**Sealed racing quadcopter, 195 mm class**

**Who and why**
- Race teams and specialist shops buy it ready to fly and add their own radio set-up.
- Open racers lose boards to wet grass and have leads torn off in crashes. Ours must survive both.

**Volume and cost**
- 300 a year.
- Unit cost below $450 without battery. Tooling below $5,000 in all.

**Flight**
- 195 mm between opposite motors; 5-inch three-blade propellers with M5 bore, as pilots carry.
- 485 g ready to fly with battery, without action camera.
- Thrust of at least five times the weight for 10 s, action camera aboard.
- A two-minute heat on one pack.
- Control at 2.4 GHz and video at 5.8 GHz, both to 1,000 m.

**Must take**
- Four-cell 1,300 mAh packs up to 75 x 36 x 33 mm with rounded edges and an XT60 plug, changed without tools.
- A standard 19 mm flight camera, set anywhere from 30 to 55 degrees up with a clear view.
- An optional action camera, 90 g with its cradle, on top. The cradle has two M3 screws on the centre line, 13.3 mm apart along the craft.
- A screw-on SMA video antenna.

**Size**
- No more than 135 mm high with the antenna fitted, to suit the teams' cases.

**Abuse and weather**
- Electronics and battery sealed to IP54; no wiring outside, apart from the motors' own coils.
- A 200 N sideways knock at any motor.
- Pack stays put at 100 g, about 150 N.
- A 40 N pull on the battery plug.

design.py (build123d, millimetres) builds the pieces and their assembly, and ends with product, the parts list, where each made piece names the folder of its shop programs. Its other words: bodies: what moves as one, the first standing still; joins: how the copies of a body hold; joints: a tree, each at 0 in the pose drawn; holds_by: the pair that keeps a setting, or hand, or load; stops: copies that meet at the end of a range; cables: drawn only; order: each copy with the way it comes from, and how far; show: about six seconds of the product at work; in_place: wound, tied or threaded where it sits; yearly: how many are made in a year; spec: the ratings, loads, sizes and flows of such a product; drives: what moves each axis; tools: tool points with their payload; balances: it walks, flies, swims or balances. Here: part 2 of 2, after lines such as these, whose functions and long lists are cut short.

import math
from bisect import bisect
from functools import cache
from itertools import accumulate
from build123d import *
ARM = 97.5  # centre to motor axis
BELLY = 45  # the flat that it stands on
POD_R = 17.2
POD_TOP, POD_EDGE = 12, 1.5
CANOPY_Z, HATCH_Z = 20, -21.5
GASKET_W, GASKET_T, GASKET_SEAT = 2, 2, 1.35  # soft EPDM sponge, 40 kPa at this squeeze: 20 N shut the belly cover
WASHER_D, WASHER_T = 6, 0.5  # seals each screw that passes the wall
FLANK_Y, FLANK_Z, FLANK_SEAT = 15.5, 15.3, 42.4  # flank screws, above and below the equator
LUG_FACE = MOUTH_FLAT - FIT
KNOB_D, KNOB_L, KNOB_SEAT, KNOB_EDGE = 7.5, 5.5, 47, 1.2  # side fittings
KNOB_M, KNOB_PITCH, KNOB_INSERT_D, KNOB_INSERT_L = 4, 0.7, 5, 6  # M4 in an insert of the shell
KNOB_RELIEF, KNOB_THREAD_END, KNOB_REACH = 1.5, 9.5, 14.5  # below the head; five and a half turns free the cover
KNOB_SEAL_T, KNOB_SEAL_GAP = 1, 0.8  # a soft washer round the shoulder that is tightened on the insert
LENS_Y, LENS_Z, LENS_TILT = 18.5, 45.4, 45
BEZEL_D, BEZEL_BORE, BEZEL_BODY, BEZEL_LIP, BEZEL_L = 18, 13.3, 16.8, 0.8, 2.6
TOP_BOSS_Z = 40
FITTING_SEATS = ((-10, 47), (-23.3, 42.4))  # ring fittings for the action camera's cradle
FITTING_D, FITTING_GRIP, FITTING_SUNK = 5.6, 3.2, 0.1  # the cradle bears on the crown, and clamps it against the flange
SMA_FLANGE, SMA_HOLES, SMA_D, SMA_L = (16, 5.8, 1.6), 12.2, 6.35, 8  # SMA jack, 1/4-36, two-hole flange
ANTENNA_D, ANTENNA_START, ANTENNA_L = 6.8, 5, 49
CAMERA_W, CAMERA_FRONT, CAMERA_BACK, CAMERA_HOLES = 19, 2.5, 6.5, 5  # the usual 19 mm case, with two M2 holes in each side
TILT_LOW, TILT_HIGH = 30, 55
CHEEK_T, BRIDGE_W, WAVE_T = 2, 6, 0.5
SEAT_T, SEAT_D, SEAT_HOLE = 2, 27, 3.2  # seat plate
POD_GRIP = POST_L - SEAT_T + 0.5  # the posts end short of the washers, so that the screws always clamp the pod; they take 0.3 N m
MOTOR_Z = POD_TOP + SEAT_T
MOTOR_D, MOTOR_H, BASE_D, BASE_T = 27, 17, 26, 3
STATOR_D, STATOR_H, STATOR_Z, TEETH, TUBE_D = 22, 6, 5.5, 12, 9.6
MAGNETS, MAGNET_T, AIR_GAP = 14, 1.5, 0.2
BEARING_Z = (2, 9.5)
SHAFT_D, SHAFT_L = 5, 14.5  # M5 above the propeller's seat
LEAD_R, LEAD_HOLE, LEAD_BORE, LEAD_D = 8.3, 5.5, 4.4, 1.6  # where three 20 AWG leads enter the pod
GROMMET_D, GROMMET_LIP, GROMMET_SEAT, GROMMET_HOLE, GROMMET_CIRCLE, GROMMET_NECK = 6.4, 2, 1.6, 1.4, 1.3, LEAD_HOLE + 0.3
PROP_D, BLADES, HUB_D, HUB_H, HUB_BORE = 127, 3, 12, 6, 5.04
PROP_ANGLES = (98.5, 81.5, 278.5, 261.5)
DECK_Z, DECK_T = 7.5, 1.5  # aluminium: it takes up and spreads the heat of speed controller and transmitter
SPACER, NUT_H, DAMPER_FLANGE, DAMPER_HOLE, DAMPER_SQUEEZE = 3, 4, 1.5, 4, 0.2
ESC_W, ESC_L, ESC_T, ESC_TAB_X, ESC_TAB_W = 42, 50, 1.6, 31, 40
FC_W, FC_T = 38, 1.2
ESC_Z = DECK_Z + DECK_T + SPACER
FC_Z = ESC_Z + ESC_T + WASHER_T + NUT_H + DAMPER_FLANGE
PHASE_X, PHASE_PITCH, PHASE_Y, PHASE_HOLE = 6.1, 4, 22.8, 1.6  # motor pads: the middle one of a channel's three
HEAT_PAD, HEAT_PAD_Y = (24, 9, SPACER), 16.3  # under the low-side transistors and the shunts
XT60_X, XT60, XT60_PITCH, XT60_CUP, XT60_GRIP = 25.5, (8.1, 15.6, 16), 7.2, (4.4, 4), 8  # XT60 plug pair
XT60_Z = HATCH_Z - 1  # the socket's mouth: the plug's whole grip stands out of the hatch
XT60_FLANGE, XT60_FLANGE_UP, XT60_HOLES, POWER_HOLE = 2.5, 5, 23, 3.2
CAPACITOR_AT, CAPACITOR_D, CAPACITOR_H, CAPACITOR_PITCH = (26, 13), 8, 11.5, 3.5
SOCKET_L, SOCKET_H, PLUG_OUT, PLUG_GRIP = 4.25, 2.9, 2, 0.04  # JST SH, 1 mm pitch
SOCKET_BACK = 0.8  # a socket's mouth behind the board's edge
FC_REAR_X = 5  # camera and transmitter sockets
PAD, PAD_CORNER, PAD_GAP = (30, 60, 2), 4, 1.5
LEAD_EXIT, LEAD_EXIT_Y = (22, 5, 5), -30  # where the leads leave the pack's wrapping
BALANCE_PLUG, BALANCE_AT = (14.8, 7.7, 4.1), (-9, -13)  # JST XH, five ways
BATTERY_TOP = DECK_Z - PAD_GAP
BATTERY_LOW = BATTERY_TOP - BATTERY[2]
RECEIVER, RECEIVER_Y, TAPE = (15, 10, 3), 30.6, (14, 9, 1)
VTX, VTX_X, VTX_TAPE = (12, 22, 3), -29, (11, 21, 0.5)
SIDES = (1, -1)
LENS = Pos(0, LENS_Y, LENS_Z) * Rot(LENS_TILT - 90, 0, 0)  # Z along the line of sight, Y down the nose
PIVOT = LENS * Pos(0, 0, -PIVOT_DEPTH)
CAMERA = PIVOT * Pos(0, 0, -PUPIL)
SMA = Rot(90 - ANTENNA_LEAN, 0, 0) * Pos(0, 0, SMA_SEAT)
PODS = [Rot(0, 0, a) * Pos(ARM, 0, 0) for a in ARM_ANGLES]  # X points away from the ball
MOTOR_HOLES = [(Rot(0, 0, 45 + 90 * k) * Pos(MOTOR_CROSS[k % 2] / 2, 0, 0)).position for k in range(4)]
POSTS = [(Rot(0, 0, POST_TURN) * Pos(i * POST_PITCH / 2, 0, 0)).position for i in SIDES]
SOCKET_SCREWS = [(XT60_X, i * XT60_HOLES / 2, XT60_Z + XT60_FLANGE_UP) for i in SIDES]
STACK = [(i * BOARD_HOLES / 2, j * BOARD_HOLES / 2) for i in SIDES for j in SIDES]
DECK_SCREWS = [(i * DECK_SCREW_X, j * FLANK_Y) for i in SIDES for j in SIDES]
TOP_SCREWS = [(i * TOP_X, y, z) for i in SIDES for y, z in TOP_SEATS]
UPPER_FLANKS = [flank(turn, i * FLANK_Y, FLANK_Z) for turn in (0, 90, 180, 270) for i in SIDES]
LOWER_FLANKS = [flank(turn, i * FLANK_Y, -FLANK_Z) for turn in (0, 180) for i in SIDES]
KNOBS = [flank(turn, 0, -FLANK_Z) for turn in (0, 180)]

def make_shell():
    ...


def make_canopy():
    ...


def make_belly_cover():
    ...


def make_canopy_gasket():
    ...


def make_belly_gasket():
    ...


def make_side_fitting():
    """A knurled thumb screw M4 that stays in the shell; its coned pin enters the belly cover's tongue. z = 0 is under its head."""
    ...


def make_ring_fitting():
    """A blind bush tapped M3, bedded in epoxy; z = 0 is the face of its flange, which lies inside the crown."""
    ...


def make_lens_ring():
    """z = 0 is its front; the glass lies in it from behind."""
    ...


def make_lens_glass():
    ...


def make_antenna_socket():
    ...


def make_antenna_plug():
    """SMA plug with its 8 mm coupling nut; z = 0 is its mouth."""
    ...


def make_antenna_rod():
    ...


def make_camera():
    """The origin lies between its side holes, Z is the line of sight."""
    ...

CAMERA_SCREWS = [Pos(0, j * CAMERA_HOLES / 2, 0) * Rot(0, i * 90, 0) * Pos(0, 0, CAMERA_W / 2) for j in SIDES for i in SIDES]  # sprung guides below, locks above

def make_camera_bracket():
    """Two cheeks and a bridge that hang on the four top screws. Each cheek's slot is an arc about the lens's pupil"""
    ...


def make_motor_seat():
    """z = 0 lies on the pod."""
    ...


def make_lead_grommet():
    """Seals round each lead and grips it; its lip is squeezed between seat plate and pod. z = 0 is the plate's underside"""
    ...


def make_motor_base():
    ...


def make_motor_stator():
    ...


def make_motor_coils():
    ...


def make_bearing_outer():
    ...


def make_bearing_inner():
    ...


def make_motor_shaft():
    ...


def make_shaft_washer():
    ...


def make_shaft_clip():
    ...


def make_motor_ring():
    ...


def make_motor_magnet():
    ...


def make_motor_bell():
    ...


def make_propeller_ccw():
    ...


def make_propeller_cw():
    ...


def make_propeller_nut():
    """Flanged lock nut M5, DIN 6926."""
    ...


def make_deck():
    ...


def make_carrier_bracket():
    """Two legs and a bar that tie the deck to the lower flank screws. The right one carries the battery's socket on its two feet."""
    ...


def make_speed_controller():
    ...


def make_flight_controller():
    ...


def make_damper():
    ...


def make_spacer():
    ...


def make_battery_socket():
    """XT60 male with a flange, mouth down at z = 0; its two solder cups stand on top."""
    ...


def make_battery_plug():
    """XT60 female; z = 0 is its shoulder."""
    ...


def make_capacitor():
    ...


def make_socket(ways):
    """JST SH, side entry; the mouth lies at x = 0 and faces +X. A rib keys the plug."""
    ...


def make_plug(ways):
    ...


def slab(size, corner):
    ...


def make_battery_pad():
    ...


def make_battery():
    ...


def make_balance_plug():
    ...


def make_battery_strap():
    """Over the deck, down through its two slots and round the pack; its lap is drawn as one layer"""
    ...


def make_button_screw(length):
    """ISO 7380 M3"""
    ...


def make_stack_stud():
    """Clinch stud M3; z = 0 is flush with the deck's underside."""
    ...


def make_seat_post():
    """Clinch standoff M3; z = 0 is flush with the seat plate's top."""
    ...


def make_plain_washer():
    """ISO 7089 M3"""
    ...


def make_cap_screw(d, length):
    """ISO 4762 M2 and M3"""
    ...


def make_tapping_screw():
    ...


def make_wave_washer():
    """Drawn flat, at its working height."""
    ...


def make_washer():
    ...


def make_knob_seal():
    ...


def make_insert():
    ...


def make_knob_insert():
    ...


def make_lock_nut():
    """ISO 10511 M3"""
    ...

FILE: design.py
# ---------------------------------------------------------------- places

FLOOR = Pos(0, 0, BELLY)
MOTORS = [FLOOR * pod * Pos(0, 0, MOTOR_Z) for pod in PODS]
SEATS = [motor * Pos(0, 0, -SEAT_T) for motor in MOTORS]
PROPS = [Pos(motor.position) * Pos(0, 0, MOTOR_H) * Rot(0, 0, a) for motor, a in zip(MOTORS, PROP_ANGLES)]
DECK_TOP = FLOOR * Pos(0, 0, DECK_Z + DECK_T)
ESC, FC = FLOOR * Pos(0, 0, ESC_Z), FLOOR * Pos(0, 0, FC_Z)
FC_EDGE = FC_W / 2 - SOCKET_BACK
# Sockets, each on its board: turn of its mouth, distance from the centre, place along the edge
ESC_LINK = (180, ESC_W / 2 - SOCKET_BACK, 0)
FC_LINK, FC_RECEIVER, FC_CAMERA, FC_VTX = (180, FC_EDGE, 0), (90, FC_EDGE, 0), (270, FC_EDGE, -FC_REAR_X), (270, FC_EDGE, FC_REAR_X)


def socket_place(board, thick, socket):
    turn, out, along = socket
    return board * Rot(0, 0, turn) * Pos(out, along, thick)


LINK_SOCKETS = [socket_place(ESC, ESC_T, ESC_LINK), socket_place(FC, FC_T, FC_LINK)]
SIGNAL_SOCKETS = [socket_place(FC, FC_T, socket) for socket in (FC_RECEIVER, FC_CAMERA, FC_VTX)]
BATTERY_PLUG = FLOOR * Pos(XT60_X, 0, XT60_Z)
BALANCE = FLOOR * Pos(*BALANCE_AT, BATTERY_LOW)

if __name__ == "__main__":
    insert, long_screw, short_screw = make_insert(), make_button_screw(10), make_button_screw(8)
    ccw, cw, magnet = make_propeller_ccw(), make_propeller_cw(), make_motor_magnet()
    seat, lead_grommet, motor_screw, pod_screw = make_motor_seat(), make_lead_grommet(), make_button_screw(5), make_cap_screw(3, 6)
    base, stator, coils, bell, ring = make_motor_base(), make_motor_stator(), make_motor_coils(), make_motor_bell(), make_motor_ring()
    outer, inner, shaft, washer, clip = make_bearing_outer(), make_bearing_inner(), make_motor_shaft(), make_shaft_washer(), make_shaft_clip()
    nut, bracket, post, plain_washer = make_propeller_nut(), make_carrier_bracket(), make_seat_post(), make_plain_washer()
    side_fitting, ring_fitting, camera_screw, tapping_screw = make_side_fitting(), make_ring_fitting(), make_cap_screw(2, 5), make_tapping_screw()
    deck_screw, stud, lock_nut, damper = make_button_screw(6), make_stack_stud(), make_lock_nut(), make_damper()
    spacer, nylon_washer, knob_seal, knob_insert = make_spacer(), make_washer(), make_knob_seal(), make_knob_insert()
    over = Rot(180, 0, 0)
    assembly = Compound(children=[
        FLOOR * make_shell(),  # Shell-1
        FLOOR * make_canopy(),  # Canopy-1
        FLOOR * make_belly_cover(),  # Belly cover-1
        FLOOR * Pos(0, 0, CANOPY_Z - GASKET_SEAT) * make_canopy_gasket(),  # Canopy gasket-1
        FLOOR * Pos(0, 0, HATCH_Z + GASKET_SEAT - GASKET_T) * make_belly_gasket(),  # Belly gasket-1
        *[FLOOR * at * Pos(0, 0, FLANK_SEAT) * nylon_washer for at in UPPER_FLANKS + LOWER_FLANKS],  # Nylon washer
        *[FLOOR * Pos(at) * nylon_washer for at in TOP_SCREWS],  # Nylon washer
        *[FLOOR * at * Pos(0, 0, FLANK_SEAT + WASHER_T) * long_screw for at in UPPER_FLANKS + LOWER_FLANKS],  # Flank screw
        *[FLOOR * at * Pos(0, 0, LUG_FACE) * insert for at in UPPER_FLANKS + LOWER_FLANKS],  # Insert
        *[FLOOR * Pos(at) * over * insert for at in SOCKET_SCREWS],  # Insert
        *[FLOOR * Pos(x, y, DECK_Z) * insert for x, y in DECK_SCREWS],  # Insert
        *[FLOOR * Pos(x, y, TOP_BOSS_Z) * insert for x, y, _ in TOP_SCREWS],  # Insert
        *[FLOOR * at * Pos(0, 0, KNOB_SEAT - KNOB_SEAL_GAP) * knob_insert for at in KNOBS],  # Side insert
        *[FLOOR * at * Pos(0, 0, KNOB_SEAT) * side_fitting for at in KNOBS],  # Side fitting
        *[FLOOR * at * Pos(0, 0, KNOB_SEAT - KNOB_SEAL_GAP) * knob_seal for at in KNOBS],  # Side fitting seal
        *[FLOOR * Pos(at) * Pos(0, 0, WASHER_T) * short_screw for at in TOP_SCREWS],  # Top screw
        *[FLOOR * Pos(0, y, z - FITTING_GRIP) * ring_fitting for y, z in FITTING_SEATS],  # Ring fitting
        FLOOR * LENS * Pos(0, 0, BEZEL_LIP / 2) * make_lens_ring(),  # Lens ring-1
        FLOOR * LENS * Pos(0, 0, -BEZEL_LIP / 2) * make_lens_glass(),  # Lens glass-1
        FLOOR * make_camera_bracket(),  # Camera bracket-1
        FLOOR * CAMERA * make_camera(),  # Flight camera-1
        *[FLOOR * CAMERA * at * Pos(0, 0, CHEEK_T) * make_wave_washer() for at in CAMERA_SCREWS[:2]],  # Wave washer
        *[FLOOR * CAMERA * at * Pos(0, 0, CHEEK_T + WAVE_T) * camera_screw for at in CAMERA_SCREWS[:2]],  # Camera screw
        *[FLOOR * CAMERA * at * Pos(0, 0, CHEEK_T) * camera_screw for at in CAMERA_SCREWS[2:]],  # Camera screw
        FLOOR * SMA * make_antenna_socket(),  # Antenna socket-1
        *[FLOOR * SMA * Pos(0, i * SMA_HOLES / 2, SMA_FLANGE[2]) * tapping_screw for i in SIDES],  # Socket screw
        FLOOR * SMA * Pos(0, 0, ANTENNA_START) * make_antenna_plug(),  # Antenna plug-1
        FLOOR * SMA * Pos(0, 0, ANTENNA_START) * make_antenna_rod(),  # Antenna rod-1
        *[at * seat for at in SEATS],  # Motor seat
        *[at * Pos(-LEAD_R, 0, 0) * lead_grommet for at in SEATS],  # Lead grommet
        *[at * Pos(hole) * over * motor_screw for at in SEATS for hole in MOTOR_HOLES],  # Motor screw
        *[at * Pos(hole) * over * post for at in MOTORS for hole in POSTS],  # Seat post
        *[at * Pos(hole) * Pos(0, 0, -POD_GRIP) * over * plain_washer for at in SEATS for hole in POSTS],  # Pod washer
        *[at * Pos(hole) * Pos(0, 0, -POD_GRIP - WASHER_T) * over * pod_screw for at in SEATS for hole in POSTS],  # Pod screw
        *[at * base for at in MOTORS],  # Motor base
        *[at * stator for at in MOTORS],  # Motor stator
        *[at * coils for at in MOTORS],  # Motor coils
        *[at * Pos(0, 0, z) * outer for at in MOTORS for z in BEARING_Z],  # Bearing outer ring
        *[at * Pos(0, 0, z) * inner for at in MOTORS for z in BEARING_Z],  # Bearing inner ring
        *[at * shaft for at in MOTORS],  # Motor shaft
        *[at * washer for at in MOTORS],  # Shaft washer
        *[at * clip for at in MOTORS],  # Shaft clip
        *[at * bell for at in MOTORS],  # Motor bell
        *[at * ring for at in MOTORS],  # Motor ring
        *[at * Rot(0, 0, k * 360 / MAGNETS) * magnet for at in MOTORS for k in range(MAGNETS)],  # Motor magnet
        *[at * cw for at in PROPS[0::2]],  # Propeller CW
        *[at * ccw for at in PROPS[1::2]],  # Propeller CCW
        *[at * Pos(0, 0, HUB_H) * nut for at in PROPS],  # Propeller nut
        FLOOR * Pos(0, 0, DECK_Z) * make_deck(),  # Deck-1
        *[FLOOR * Rot(0, 0, turn) * bracket for turn in (0, 180)],  # Carrier bracket
        *[DECK_TOP * Pos(at) * deck_screw for at in DECK_SCREWS],  # Deck screw
        *[FLOOR * Pos(at) * Pos(0, 0, -XT60_FLANGE) * over * deck_screw for at in SOCKET_SCREWS],  # Deck screw
        *[FLOOR * Pos(x, y, DECK_Z) * stud for x, y in STACK],  # Stack stud
        *[DECK_TOP * Pos(0, i * HEAT_PAD_Y) * slab(HEAT_PAD, 1) for i in SIDES],  # Heat pad
        *[DECK_TOP * Pos(at) * spacer for at in STACK],  # Spacer
        ESC * make_speed_controller(),  # Speed controller-1
        BATTERY_PLUG * make_battery_socket(),  # Battery socket-1
        ESC * Pos(*CAPACITOR_AT, ESC_T) * make_capacitor(),  # Capacitor-1
        *[ESC * Pos(x, y, ESC_T) * nylon_washer for x, y in STACK],  # Nylon washer
        *[ESC * Pos(x, y, ESC_T + WASHER_T) * lock_nut for x, y in STACK],  # Stack nut
        FC * make_flight_controller(),  # Flight controller-1
        *[FC * Pos(at) * damper for at in STACK],  # Damper
        *[FC * Pos(x, y, FC_T + DAMPER_FLANGE - DAMPER_SQUEEZE) * lock_nut for x, y in STACK],  # Stack nut
        *[at * make_socket(6) for at in LINK_SOCKETS],  # Link socket
        *[at * make_plug(6) for at in LINK_SOCKETS],  # Link plug
        *[at * make_socket(4) for at in SIGNAL_SOCKETS],  # Signal socket
        *[at * make_plug(4) for at in SIGNAL_SOCKETS],  # Signal plug
        DECK_TOP * Pos(0, RECEIVER_Y) * slab(TAPE, 1),  # Foam tape-1
        DECK_TOP * Pos(0, RECEIVER_Y, TAPE[2]) * slab(RECEIVER, 1),  # Receiver-1
        DECK_TOP * Pos(VTX_X, 0) * slab(VTX_TAPE, 1),  # Heat tape-1
        DECK_TOP * Pos(VTX_X, 0, VTX_TAPE[2]) * slab(VTX, 1),  # Video transmitter-1
        FLOOR * Pos(0, 0, DECK_Z - PAD[2]) * make_battery_pad(),  # Battery pad-1
        FLOOR * make_battery_strap(),  # Battery strap-1
        FLOOR * Pos(0, 0, BATTERY_TOP) * make_battery(),  # Battery-1
        BALANCE * make_balance_plug(),  # Balance plug-1
        BATTERY_PLUG * make_battery_plug(),  # Battery plug-1
    ])

# ---------------------------------------------------------------- product

ROTORS = ("front left rotor", "front right rotor", "rear right rotor", "rear left rotor")
SENSES = (-1, 1, -1, 1)  # anticlockwise from above is positive
MOTOR = "brushless outrunner motor 2206, 2600 KV, 14.8 V 18 A (30 A peak), shaft M5"
ANTENNA = "5.8 GHz rod antenna with SMA plug"
PACK = "lithium polymer flight pack, 4 cells, 14.8 V 1300 mAh 95 C, with XT60 and balance plugs"
PROPELLER = "three-blade racing propeller 5 x 4 for an M5 shaft, "
GLOSS = "#1d2221 paint"
PATCH = " with thread-locking patch"
ABOVE, BELOW = [0, 0, 1], [0, 0, -1]


def copies(name, first, last=None):
    return [f"{name}-{k}" for k in range(first, (last or first) + 1)]


def share(name, count, k):
    """The copies of a piece that belong to motor k."""
    return copies(name, k * count + 1, (k + 1) * count)


def point(place, x=0, y=0, z=0):
    return list((place * Pos(x, y, z)).position)


def way(place, x=0, y=0, z=1):
    return list((place * Pos(x, y, z)).position - place.position)


def put(names, side=ABOVE, travel=30):
    return {"put": [names] if isinstance(names, str) else names, "from": side, "travel": travel}


def tapped(d, pitch, start, end, male=False):
    return {"male": male, "d": d, "pitch": pitch, "from": list(start), "to": list(end)}


def propeller(k):
    return f"Propeller {'CW' if SENSES[k] < 0 else 'CCW'}-{k // 2 + 1}"


def motor_fixed(k):
    return [c for name, count in (("Motor base", 1), ("Motor stator", 1), ("Motor coils", 1), ("Bearing outer ring", 2)) for c in share(name, count, k)]


def motor_turning(k):
    parts = (("Motor shaft", 1), ("Motor bell", 1), ("Motor ring", 1), ("Motor magnet", MAGNETS), ("Bearing inner ring", 2), ("Shaft washer", 1), ("Shaft clip", 1))
    return [c for name, count in parts for c in share(name, count, k)]


def motor_steps(k):
    return [{"group": f"drive {k + 1}", "steps": [
        {"put": share("Motor seat", 1, k)}, put(share("Seat post", 2, k), travel=12), put(motor_fixed(k) + motor_turning(k), travel=10),
        put(share("Motor screw", 4, k), BELOW, 15), put(share("Lead grommet", 1, k), BELOW, 15)]},
        put(f"@drive {k + 1}"), put(share("Pod washer", 2, k), BELOW, 35), put(share("Pod screw", 2, k), BELOW, 35)]


def flank_steps(name, first, places, travel):
    return [put(f"{name}-{first + k}", way(at), travel) for k, at in enumerate(places)]


def cable(d, finish, *points):
    """Each point: its place, the way that the cable runs there, and its body if that isn't the frame."""
    return {"d": d, "finish": finish, "through": [[body[0] if body else "frame", list(at), list(toward)] for at, toward, *body in points]}


def motor_lead(k, wire):
    """From a pad of the speed controller, round the canopy's tongue, down the arm and up through the grommet to the coils."""
    pod = FLOOR * PODS[k]
    sx, sy = (math.copysign(1, v) for v in point(pod)[:2])
    side, top = wire * sx * sy, ESC_Z + ESC_T + LEAD_D / 2
    back, across, _ = Vector(GROMMET_CIRCLE, 0).rotate(Axis.Z, 180 - 120 * side)
    pad = PHASE_X - wire * PHASE_PITCH
    return cable(LEAD_D, "black rubber",
                 (point(FLOOR, sx * pad, sy * PHASE_Y, top), (sx * 0.75, sy * 0.66, 0)),
                 (point(FLOOR, sx * (17 - wire), sy * (27 + wire * 1.8), top), (sx, sy * 0.1, 0)),
                 (point(pod, 45 - ARM, side * 2, 11), way(pod, 1, 0, -0.5)),
                 (point(pod, 66 - ARM, side * 1.8, 1), way(pod, 1, 0, -0.2)),
                 (point(pod, -LEAD_R - 8, side * 1.8, -back), way(pod, 1, 0, 0)),
                 (point(pod, back - LEAD_R, across, POD_TOP - 3.5), ABOVE),
                 (point(pod, back - LEAD_R, across, MOTOR_Z + STATOR_Z - 1.2), ABOVE))


def pack_lead(colour, side):
    """From the pack's plug, down into the belly cover and along it to the pack's rear end."""
    y, x = side * XT60_PITCH / 2, 4.5 - 2 * side
    return cable(3.5, f"{colour} rubber", (point(BATTERY_PLUG, 0, y, -XT60_GRIP), BELOW), (point(FLOOR, 14, y - 1, -41.3), (-1, -0.2, 0)),
                 (point(FLOOR, x - 1 - side, y - 12, -37), (-0.1, -1, 0.7)), (point(FLOOR, x, LEAD_EXIT_Y + LEAD_EXIT[1] / 2, BATTERY_LOW - 3), (0.1, -1, 0.5)))


def harness(colours, across, *points):
    """The cores of a plugged lead, side by side at the plug's 1 mm pitch; without across they follow its turns."""
    beside = lambda toward: Vector(across or (-toward[1], toward[0], 0)).normalized()
    return [cable(0.7, f"{colour} rubber", *[(Vector(at) + beside(toward) * (k - (len(colours) - 1) / 2), toward, *body) for at, toward, *body in points])
            for k, colour in enumerate(colours)]


def plug_end(place, sense=1):
    return point(place, PLUG_OUT, 0, 1.55), way(place, sense, 0, 0)


RECEIVER_TOP, VTX_TOP = DECK_Z + DECK_T + TAPE[2] + RECEIVER[2], DECK_Z + DECK_T + VTX_TAPE[2] + VTX[2]
POWER_CORES = (("red", -1), ("black", 1))
SIGHT = way(PIVOT)
VIDEO_CORES = ("red", "black", "yellow", "white")

product = {
    "name": "Monocoque racing quadcopter, 195 mm",
    "yearly": 300,
    "pieces": {
        "Shell": {"folder": "shell", "material": "PA12", "finish": GLOSS},
        "Canopy": {"folder": "canopy", "material": "PA12", "finish": GLOSS},
        "Belly cover": {"folder": "belly_cover", "material": "PA12", "finish": GLOSS},
        "Canopy gasket": {"folder": "canopy_gasket", "material": "foam", "finish": "black foam"},
        "Belly gasket": {"folder": "belly_gasket", "material": "foam", "finish": "black foam"},
        "Battery pad": {"folder": "battery_pad", "material": "foam", "finish": "black foam"},
        "Camera bracket": {"folder": "camera_bracket", "material": "PA12", "finish": "dark grey plastic"},
        "Carrier bracket": {"folder": "carrier_bracket", "material": "PA12", "finish": "dark grey plastic"},
        "Deck": {"folder": "deck", "material": "aluminium 5052-H32", "finish": "black anodised"},
        "Lead grommet": {"folder": "lead_grommet", "material": "silicone", "finish": "black rubber"},
        "Motor seat": {"folder": "motor_seat", "material": "aluminium 5052-H32", "finish": "black anodised"},
        "Side fitting": {"folder": "side_fitting", "material": "aluminium 7075-T6", "finish": "black anodised",
                         "threads": [tapped(KNOB_M, KNOB_PITCH, (0, 0, -KNOB_THREAD_END), (0, 0, -KNOB_SEAL_GAP - KNOB_RELIEF), True)]},
        "Ring fitting": {"folder": "ring_fitting", "material": "aluminium 7075-T6", "finish": "grey anodised"},
        "Lens ring": {"folder": "lens_ring", "material": "aluminium 6061-T6", "finish": "black anodised"},
        "Speed controller": {"folder": "speed_controller", "material": "FR4", "finish": "black plastic"},
        "Flight controller": {"folder": "flight_controller", "material": "FR4", "finish": "black plastic"},
        "Motor base": {"bought": MOTOR, "material": "aluminium 7075", "finish": "#3a3c3e paint", "grams": 3.7,
                       "threads": [tapped(3, 0.5, hole, hole + Vector(0, 0, BASE_T)) for hole in MOTOR_HOLES]},
        "Motor stator": {"bought": MOTOR, "material": "electrical steel", "finish": "blackened steel", "grams": 6.6},
        "Motor coils": {"bought": MOTOR, "material": "copper", "finish": "copper", "grams": 4.8},
        "Bearing outer ring": {"bought": MOTOR, "material": "bearing steel", "finish": "steel", "grams": 0.45},
        "Bearing inner ring": {"bought": MOTOR, "material": "bearing steel", "finish": "steel", "grams": 0.2},
        "Motor shaft": {"bought": MOTOR, "material": "titanium", "finish": "stainless steel", "grams": 2,
                        "threads": [tapped(SHAFT_D, 0.8, (0, 0, MOTOR_H + HUB_H - 1), (0, 0, MOTOR_H + SHAFT_L), True)]},
        "Shaft washer": {"bought": MOTOR, "material": "brass", "finish": "brass", "grams": 0.03},
        "Shaft clip": {"bought": MOTOR, "material": "spring steel", "finish": "blackened steel", "grams": 0.07},
        "Motor bell": {"bought": MOTOR, "material": "aluminium 7075", "finish": "aluminium", "grams": 2.2},
        "Motor ring": {"bought": MOTOR, "material": "steel", "finish": "#2b2b2d paint", "grams": 4.1},
        "Motor magnet": {"bought": MOTOR, "material": "neodymium", "finish": "nickel", "grams": 0.35},
        "Propeller CW": {"bought": PROPELLER + "clockwise", "material": "PC", "finish": "clear", "grams": 4},
        "Propeller CCW": {"bought": PROPELLER + "anticlockwise", "material": "PC", "finish": "clear", "grams": 4},
        "Propeller nut": {"bought": "flanged lock nut M5, DIN 6926, aluminium with nylon insert", "material": "aluminium", "finish": "aluminium", "grams": 0.7,
                          "threads": [tapped(SHAFT_D, 0.8, (0, 0, 0), (0, 0, 7.1))]},
        "Damper": {"bought": "silicone flight controller grommet M3, for a 4 mm hole", "material": "silicone", "finish": "blue rubber", "grams": 0.08},
        "Spacer": {"bought": "round spacer M3 x 3, bore 3.2, outside 6, nylon", "material": "pa6", "finish": "natural white nylon", "grams": 0.07},
        "Nylon washer": {"bought": "nylon sealing washer 3 x 6 x 0.5", "material": "pa6", "finish": "black plastic", "grams": 0.01},
        "Side fitting seal": {"bought": "flat silicone sealing washer 5 x 7.5 x 1", "material": "silicone", "finish": "black rubber", "grams": 0.04},
        "Flank screw": {"bought": "ISO7380 M3x10" + PATCH, "material": "titanium grade 2", "finish": "stainless steel"},
        "Top screw": {"bought": "ISO7380 M3x8" + PATCH, "material": "titanium grade 2", "finish": "stainless steel"},
        "Motor screw": {"bought": "ISO7380 M3x5" + PATCH, "material": "titanium grade 2", "finish": "stainless steel"},
        "Deck screw": {"bought": "ISO7380 M3x6" + PATCH, "material": "titanium grade 2", "finish": "stainless steel"},
        "Pod screw": {"bought": "ISO4762 M3x6" + PATCH, "material": "titanium grade 2", "finish": "stainless steel"},
        "Pod washer": {"bought": "ISO7089 M3", "finish": "stainless steel"},
        "Seat post": {"bought": "STANDOFF M3x8"},
        "Stack stud": {"bought": "STUD M3x20"},
        "Camera screw": {"bought": "ISO4762 M2x5" + PATCH},
        "Wave washer": {"bought": "light wave spring 2.2 x 5, 20 N at its working height of 0.5", "material": "spring steel", "finish": "stainless steel", "grams": 0.02},
        "Socket screw": {"bought": "TAPPING 2.2x6.5", "finish": "blackened steel"},
        "Stack nut": {"bought": "ISO10511 M3"},
        "Insert": {"bought": "INSERT M3x4"},
        "Side insert": {"bought": "INSERT M4x6"},
        "Flight camera": {"bought": "FPV camera, 19 mm case with brass inserts, 2.5 mm M12 lens, 5 V 0.6 W", "material": "ABS", "finish": "black plastic", "grams": 8,
                          "threads": [tapped(2, 0.4, point(at), point(at, z=-4)) for at in CAMERA_SCREWS]},
        "Lens glass": {"bought": "domed lens cover glass 15 x 0.8", "material": "glass", "finish": "smoked glass", "grams": 0.4},
        "Antenna socket": {"bought": "SMA jack with two-hole flange and coaxial pigtail", "material": "brass", "finish": "brass", "grams": 2.5,
                           "threads": [tapped(SMA_D, 25.4 / 36, (0, 0, SMA_FLANGE[2] + 2.4), (0, 0, SMA_FLANGE[2] + SMA_L), True)]},
        "Antenna plug": {"bought": ANTENNA, "material": "brass", "finish": "nickel", "grams": 3.5,
                         "threads": [tapped(SMA_D, 25.4 / 36, (0, 0, 0), (0, 0, SMA_FLANGE[2] + SMA_L - ANTENNA_START))]},
        "Antenna rod": {"bought": ANTENNA, "material": "TPE", "finish": "black plastic", "grams": 2},
        "Video transmitter": {"bought": "5.8 GHz video transmitter module, 25 to 200 mW, 5 V 1.5 W", "material": "FR4", "finish": "blue plastic", "grams": 3},
        "Receiver": {"bought": "2.4 GHz radio receiver module, sleeved, 5 V 0.15 W", "material": "FR4", "finish": "dark grey plastic", "grams": 1},
        "Foam tape": {"bought": "double-sided foam tape pad 14 x 9 x 1", "material": "foam", "finish": "grey foam", "grams": 0.05},
        "Heat tape": {"bought": "double-sided thermal adhesive pad 21 x 11 x 0.5, 1.5 W/mK", "material": "silicone", "finish": "white rubber", "grams": 0.2},
        "Heat pad": {"bought": "soft insulating thermal gap pad 24 x 9 x 3, 6 W/mK", "material": "silicone", "finish": "grey rubber", "grams": 1.7},
        "Battery strap": {"bought": "hook-and-loop battery strap 16 x 180, rubber-faced", "material": "fabric", "finish": "black fabric", "grams": 2},
        "Battery": {"bought": PACK, "material": "lithium polymer", "finish": "#3b4a66 plastic", "grams": 152},
        "Balance plug": {"bought": PACK, "material": "PA6", "finish": "white plastic", "grams": 0.6},
        "Battery plug": {"bought": "XT60 female plug, 60 A", "material": "PA6", "finish": "yellow plastic", "grams": 3.5},  # on the pack's leads
        "Battery socket": {"bought": "XT60 male panel plug with a two-hole flange, 60 A", "material": "PA6", "finish": "yellow plastic", "grams": 4},
        "Capacitor": {"bought": "low-ESR electrolytic capacitor 330 uF 25 V, 8 x 11.5", "material": "aluminium", "finish": "dark green plastic", "grams": 1},
        "Link socket": {"bought": "JST SH board socket, 6 ways, side entry", "material": "PA6", "finish": "white plastic", "grams": 0.15},
        "Link plug": {"bought": "JST SH plug, 6 ways", "material": "PA6", "finish": "white plastic", "grams": 0.08},
        "Signal socket": {"bought": "JST SH board socket, 4 ways, side entry", "material": "PA6", "finish": "white plastic", "grams": 0.1},
        "Signal plug": {"bought": "JST SH plug, 4 ways", "material": "PA6", "finish": "white plastic", "grams": 0.06},
    },
    "bodies": {
        "frame": ["Shell-1"],
        **{name: [*motor_turning(k), propeller(k), f"Propeller nut-{k + 1}"] for k, name in enumerate(ROTORS)},
        "camera": ["Flight camera-1", *copies("Camera screw", 1, 4), *copies("Wave washer", 1, 2)],
    },
    "joins": [
        # The knurled inserts are melted in, not pressed cold
        *[[insert, "Canopy-1", "press"] for insert in copies("Insert", 1, 8)],
        *[[f"Insert-{first + k}", f"Carrier bracket-{k // 2 + 1}", "press"] for first in (9, 15) for k in range(4)],
        *[[insert, "Carrier bracket-1", "press"] for insert in copies("Insert", 13, 14)],
        *[[insert, "Shell-1", "press"] for insert in copies("Side insert", 1, 2)],
        *[[insert, "Camera bracket-1", "press"] for insert in copies("Insert", 19, 22)],
        *[[fitting, "Canopy-1", "glue"] for fitting in copies("Ring fitting", 1, 2)],
        *[[post, f"Motor seat-{k + 1}", "press"] for k in range(4) for post in share("Seat post", 2, k)],
        *[[stud, "Deck-1", "press"] for stud in copies("Stack stud", 1, 4)],
        *[[f"Lead grommet-{k + 1}", f"Motor seat-{k + 1}", "press"] for k in range(4)],
        ["Antenna rod-1", "Antenna plug-1", "crimp"],
        ["Antenna socket-1", "Canopy-1", "glue"],  # bedded in sealant under its two screws
        ["Lens ring-1", "Canopy-1", "glue"], ["Lens glass-1", "Lens ring-1", "glue"],
        ["Canopy gasket-1", "Shell-1", "glue"], ["Belly gasket-1", "Shell-1", "glue"],
        *[[pad, "Deck-1", "glue"] for pad in ("Battery pad-1", "Foam tape-1", "Heat tape-1", *copies("Heat pad", 1, 2))],
        ["Receiver-1", "Foam tape-1", "glue"], ["Video transmitter-1", "Heat tape-1", "glue"],
        ["Battery strap-1", "Deck-1", "tie"], ["Battery strap-1", "Battery-1", "tie"],
        *[[part, "Speed controller-1", "solder"] for part in ("Capacitor-1", "Link socket-1")],
        *[[part, "Flight controller-1", "solder"] for part in ("Link socket-2", *copies("Signal socket", 1, 3))],
        *[[f"{kind} plug-{k + 1}", f"{kind} socket-{k + 1}", "press"] for kind, count in (("Link", 2), ("Signal", 3), ("Battery", 1)) for k in range(count)],
    ],

    "joints": [
        *[{"name": name, "type": "hinge", "on": "frame", "moves": name, "at": point(MOTORS[k], z=STATOR_Z), "axis": ABOVE} for k, name in enumerate(ROTORS)],
        {"name": "camera tilt", "type": "hinge", "on": "frame", "moves": "camera", "at": point(FLOOR * PIVOT), "axis": [1, 0, 0],
         "range": [TILT_LOW - LENS_TILT, TILT_HIGH - LENS_TILT], "holds_by": ["Camera screw-3", "Camera bracket-1"]},
    ],
    "stops": [{"joint": "camera tilt", "at": end - LENS_TILT, "between": [screw, "Camera bracket-1"]} for end, screw in ((TILT_LOW, "Camera screw-3"), (TILT_HIGH, "Camera screw-1"))],
    # 2600 KV gives 3.67 mN m an ampere, and 38,480 rpm at 14.8 V without load. At 30 A a rotor lifts 8.6 N; hovering takes 1.3 N
    "drives": [{"joint": name, "by": [f"Motor stator-{k + 1}", f"Motor ring-{k + 1}"], "rated": 0.066, "peak": 0.11, "speed": 38480 * 6, "brake": False}
               for k, name in enumerate(ROTORS)],
    "tools": [{"on": "Ring fitting-1", "at": point(FLOOR, 0, *FITTING_SEATS[0]), "payload_kg": 0.09}],
    "balances": True,
    # Rails
    #   VBAT  battery, 14.8 V (16.8 V full), about 8 A hovering, 25 A racing, 120 A for 10 s and then 60 A at most: 14 AWG leads, XT60 (60 A lasting),
    #         two 12 AWG links, 80 A fuse, speed controller with its capacitor
    #   3.3 V step-down converter on the speed controller, 0.1 A: its four processors
    #   link  VBAT through a 2 A fuse, to the flight controller
    #   5 V   step-down converter on the flight controller, 2 A: camera, video transmitter, receiver
    #   4.5 V from the 5 V rail or from USB, through a diode each, 0.1 A: 3.3 V regulator. USB powers nothing off the board
    #   3.3 V regulator on the flight controller, 0.1 A: processor, gyro and display chip
    # Loads and inputs
    #   each motor: one 30 A channel of the speed controller, three soldered 20 AWG leads inside its arm; it has no brake. Its encoder is the
    #         back-EMF, compared with a resistor star; a 2 milliohm shunt gives its current, and cuts its gates at 50 A
    #   flight controller: supply, ground and four throttle signals in the six-way link; its USB socket has a TVS array, and is reached with the canopy off
    #   camera, video transmitter, receiver: one four-way lead each, plugged into the flight controller; each has 5 V on pin 1 and ground on pin 2
    #   antenna: coaxial lead from the SMA socket, plugged into the video transmitter; the receiver's aerial, a quarter wave of 31 mm, ends free under the canopy
    #   camera lead and coaxial lead each lie in a loop, so that they can be plugged with the canopy lifted
    # Heat: board, pads and deck hold about 33 J/K. Without the 60 A limit, a whole pack at 72 A (17 W for 65 s) would warm them by 34 K, and the board 15 K more.
    # The transmitter's 1.3 W keeps it 4 K above the deck
    # Left to the bought-in firmware's settings: the 30 A limit of each motor, the 60 A limit of all four together after 10 s, the stall and overheat cut-offs, the low-voltage warning and cut-off (the pack
    # has no protection board, and is charged outside), and the stop by the radio's arming switch or loss of signal. The XT60 isolates the battery
    "cables": [
        *[motor_lead(k, wire) for k in range(4) for wire in (-1, 0, 1)],
        *[pack_lead(colour, side) for colour, side in POWER_CORES],
        *[cable(4.2, f"{colour} rubber", (point(BATTERY_PLUG, 0, side * XT60_PITCH / 2, XT60[2] + XT60_CUP[1]), ABOVE), (point(ESC, XT60_X, side * XT60_PITCH / 2), ABOVE))
          for colour, side in POWER_CORES],
        *[cable(0.8, "black rubber" if k < 2 else "red rubber", (point(BALANCE, 2 + k, LEAD_EXIT_Y + LEAD_EXIT[1] / 2 - BALANCE_AT[1], -2), (0, 1, 0)),
                (point(BALANCE, 2.5 * k, -BALANCE_PLUG[1] / 2, -2), (0, 1, 0))) for k in range(-2, 3)],
        *harness(("red", "black", *["white"] * 4), (0, -1, 0), plug_end(LINK_SOCKETS[0]), (point(FLOOR, -25.7, 0, FC_Z - 1), ABOVE), plug_end(LINK_SOCKETS[1], -1)),
        *harness(("red", "black", "white", "green"), (-1, 0, 0), plug_end(SIGNAL_SOCKETS[0]), (point(FLOOR, 0, RECEIVER_Y + 1, RECEIVER_TOP), BELOW)),
        *harness(VIDEO_CORES, None, plug_end(SIGNAL_SOCKETS[2]), (point(FLOOR, -3, -28.5, 19), (-1, 0, -0.1)), (point(FLOOR, -19, -25, 18.5), (-1, 0.8, 0)),
                 (point(FLOOR, VTX_X + 2, -7, VTX_TOP), (-0.1, 0.5, -1))),
        *harness(VIDEO_CORES, None, plug_end(SIGNAL_SOCKETS[1]), (point(FLOOR, -12, -26.5, 24), (-1, 0, 0.3)), (point(FLOOR, -26, -8, 27), (-0.1, 1, 0)),
                 (point(FLOOR, -25, 4, 28), (0.2, 1, 0)), (point(FLOOR, -19.5, 8.5, 28), (1, 0, -0.1)), (point(FLOOR, -13.5, 0, 26), (0.2, -1, 0)),
                 (point(FLOOR, -7, -7, 26), (1, 0, 0.1)), (point(FLOOR * CAMERA, z=-CAMERA_BACK), SIGHT, "camera")),
        cable(1.2, "grey rubber", (point(FLOOR * SMA, z=-6), way(SMA, z=-1)), (point(FLOOR, 6, -19, 28), (0.6, 1, 0.1)), (point(FLOOR, 1, -11, 30), (-1, 0.1, 0)),
              (point(FLOOR, -22, -7, 31), (-1, 0.5, 0)), (point(FLOOR, -30, 3, 26), (-0.1, 1, -0.8)), (point(FLOOR, VTX_X, 8, VTX_TOP), BELOW)),
        cable(0.9, "grey rubber", (point(FLOOR, 0, RECEIVER_Y + 3, RECEIVER_TOP), ABOVE), (point(FLOOR, 0, 33, 22), ABOVE), (point(FLOOR, 12, 22.5, 35), (0.7, -0.7, 0.5))),
    ],
    "order": [
        {"put": ["Shell-1"]},
        *flank_steps("Side insert", 1, KNOBS, 12), put("Canopy gasket-1"), put("Belly gasket-1", BELOW),
        *[step for k in range(4) for step in motor_steps(k)],
        {"group": "bracket 1", "steps": [
            {"put": ["Carrier bracket-1"]}, put(copies("Insert", 9, 10), [1, 0, 0], 8), put(copies("Insert", 15, 16), travel=8), put(copies("Insert", 13, 14), BELOW, 8),
            put("Battery socket-1", BELOW), put(copies("Deck screw", 5, 6), BELOW, 15)]},
        {"group": "bracket 2", "steps": [{"put": ["Carrier bracket-2"]}, put(copies("Insert", 11, 12), [-1, 0, 0], 8), put(copies("Insert", 17, 18), travel=8)]},
        {"group": "power board", "steps": [{"put": ["Speed controller-1"]}, put(["Link socket-1", "Capacitor-1"], travel=10)]},
        {"group": "flight board", "steps": [{"put": ["Flight controller-1"]}, put(["Link socket-2", *copies("Signal socket", 1, 3)], travel=10), put(copies("Damper", 1, 4), travel=10)]},
        {"group": "carrier", "steps": [
            {"put": ["Deck-1"]}, put(copies("Stack stud", 1, 4), BELOW), put("@bracket 1", BELOW, 10), put("@bracket 2", BELOW, 10), put(copies("Deck screw", 1, 4), travel=15),
            put("Battery pad-1", BELOW), put(["Foam tape-1", "Heat tape-1", *copies("Heat pad", 1, 2)]), put(["Receiver-1", "Video transmitter-1"]),
            put(copies("Spacer", 1, 4)), put("@power board", travel=40), put(copies("Nylon washer", 17, 20)), put(copies("Stack nut", 1, 4))]},
        put("@carrier", travel=60),
        *flank_steps("Nylon washer", 9, LOWER_FLANKS, 8), *flank_steps("Flank screw", 9, LOWER_FLANKS, 18),
        # The twelve motor leads are soldered now: their pads lie open, 6 below the rim, and no other board, plug or lead is over them yet
        put("@flight board"), put(copies("Stack nut", 5, 8)),
        {"put": copies("Link plug", 1, 2), "path": [[-4, 0, 0], [0, 0, 30]]},
        {"put": ["Signal plug-1"], "path": [[0, 4, 0], [0, 0, 30]]},
        {"put": copies("Signal plug", 2, 3), "path": [[0, -4, 0], [0, 0, 30]]},  # the camera's goes in with the finished canopy held above
        {"group": "lens", "steps": [{"put": ["Lens ring-1"]}, put("Lens glass-1", way(LENS, z=-1), 8)]},
        {"group": "camera", "steps": [
            {"put": ["Camera bracket-1"]}, put(copies("Insert", 19, 22), travel=8), put("Flight camera-1", SIGHT),
            put("Wave washer-1", [1, 0, 0], 18), put("Wave washer-2", [-1, 0, 0], 18),
            put(["Camera screw-1", "Camera screw-3"], [1, 0, 0], 18), put(["Camera screw-2", "Camera screw-4"], [-1, 0, 0], 18)]},
        {"group": "canopy", "steps": [
            {"put": ["Canopy-1"]}, *flank_steps("Insert", 1, UPPER_FLANKS, 12), put(copies("Ring fitting", 1, 2), BELOW, 40), put("@lens", SIGHT, 12),
            put("Antenna socket-1", way(SMA), 15), put(copies("Socket screw", 1, 2), way(SMA), 15),
            {"put": ["@camera"], "path": [[0, -4, -4], [0, 0, -45]]}, put(copies("Nylon washer", 13, 16), travel=8), put(copies("Top screw", 1, 4), travel=15)]},
        put("@canopy", travel=40),
        *flank_steps("Nylon washer", 1, UPPER_FLANKS, 8), *flank_steps("Flank screw", 1, UPPER_FLANKS, 18),
        put(["Antenna plug-1", "Antenna rod-1"], way(SMA), 15),
        put([propeller(k) for k in range(4)]), put(copies("Propeller nut", 1, 4), travel=15),  # before there is power
        put(["Battery-1", "Balance plug-1"], BELOW, 45),
        {"put": ["Battery strap-1"], "in_place": "threaded"},  # it has hung open in the deck's slots since the carrier was built
        put("Battery plug-1", BELOW, 40), put("Belly cover-1", BELOW),
        *flank_steps("Side fitting seal", 1, KNOBS, 8), *flank_steps("Side fitting", 1, KNOBS, 22),
    ],
    "show": [
        {"move": {"camera tilt": TILT_LOW - LENS_TILT}, "seconds": 0.6},
        {"move": {"camera tilt": TILT_HIGH - LENS_TILT}, "seconds": 0.8},
        {"move": {name: sense * 360 for name, sense in zip(ROTORS, SENSES)} | {"camera tilt": 0}, "seconds": 1.4, "steady": True},
        {"move": {name: sense * 2880 for name, sense in zip(ROTORS, SENSES)}, "seconds": 3.4, "steady": True},
    ],
    "spec": {"grams": 485, "volts": 14.8, "ip": 54, "loads": [
        {"on": "Shell-1", "newtons": 200, "way": way(PODS[0], 0, 1, 0), "at": point(FLOOR * PODS[0], y=-POD_R)},
        {"on": "Motor seat-1", "newtons": 10, "way": ABOVE},
        {"on": "Ring fitting-1", "newtons": 7, "way": BELOW},
        {"on": "Battery socket-1", "newtons": 40, "way": BELOW},
        {"on": "Deck-1", "newtons": 150, "way": BELOW}]},
}
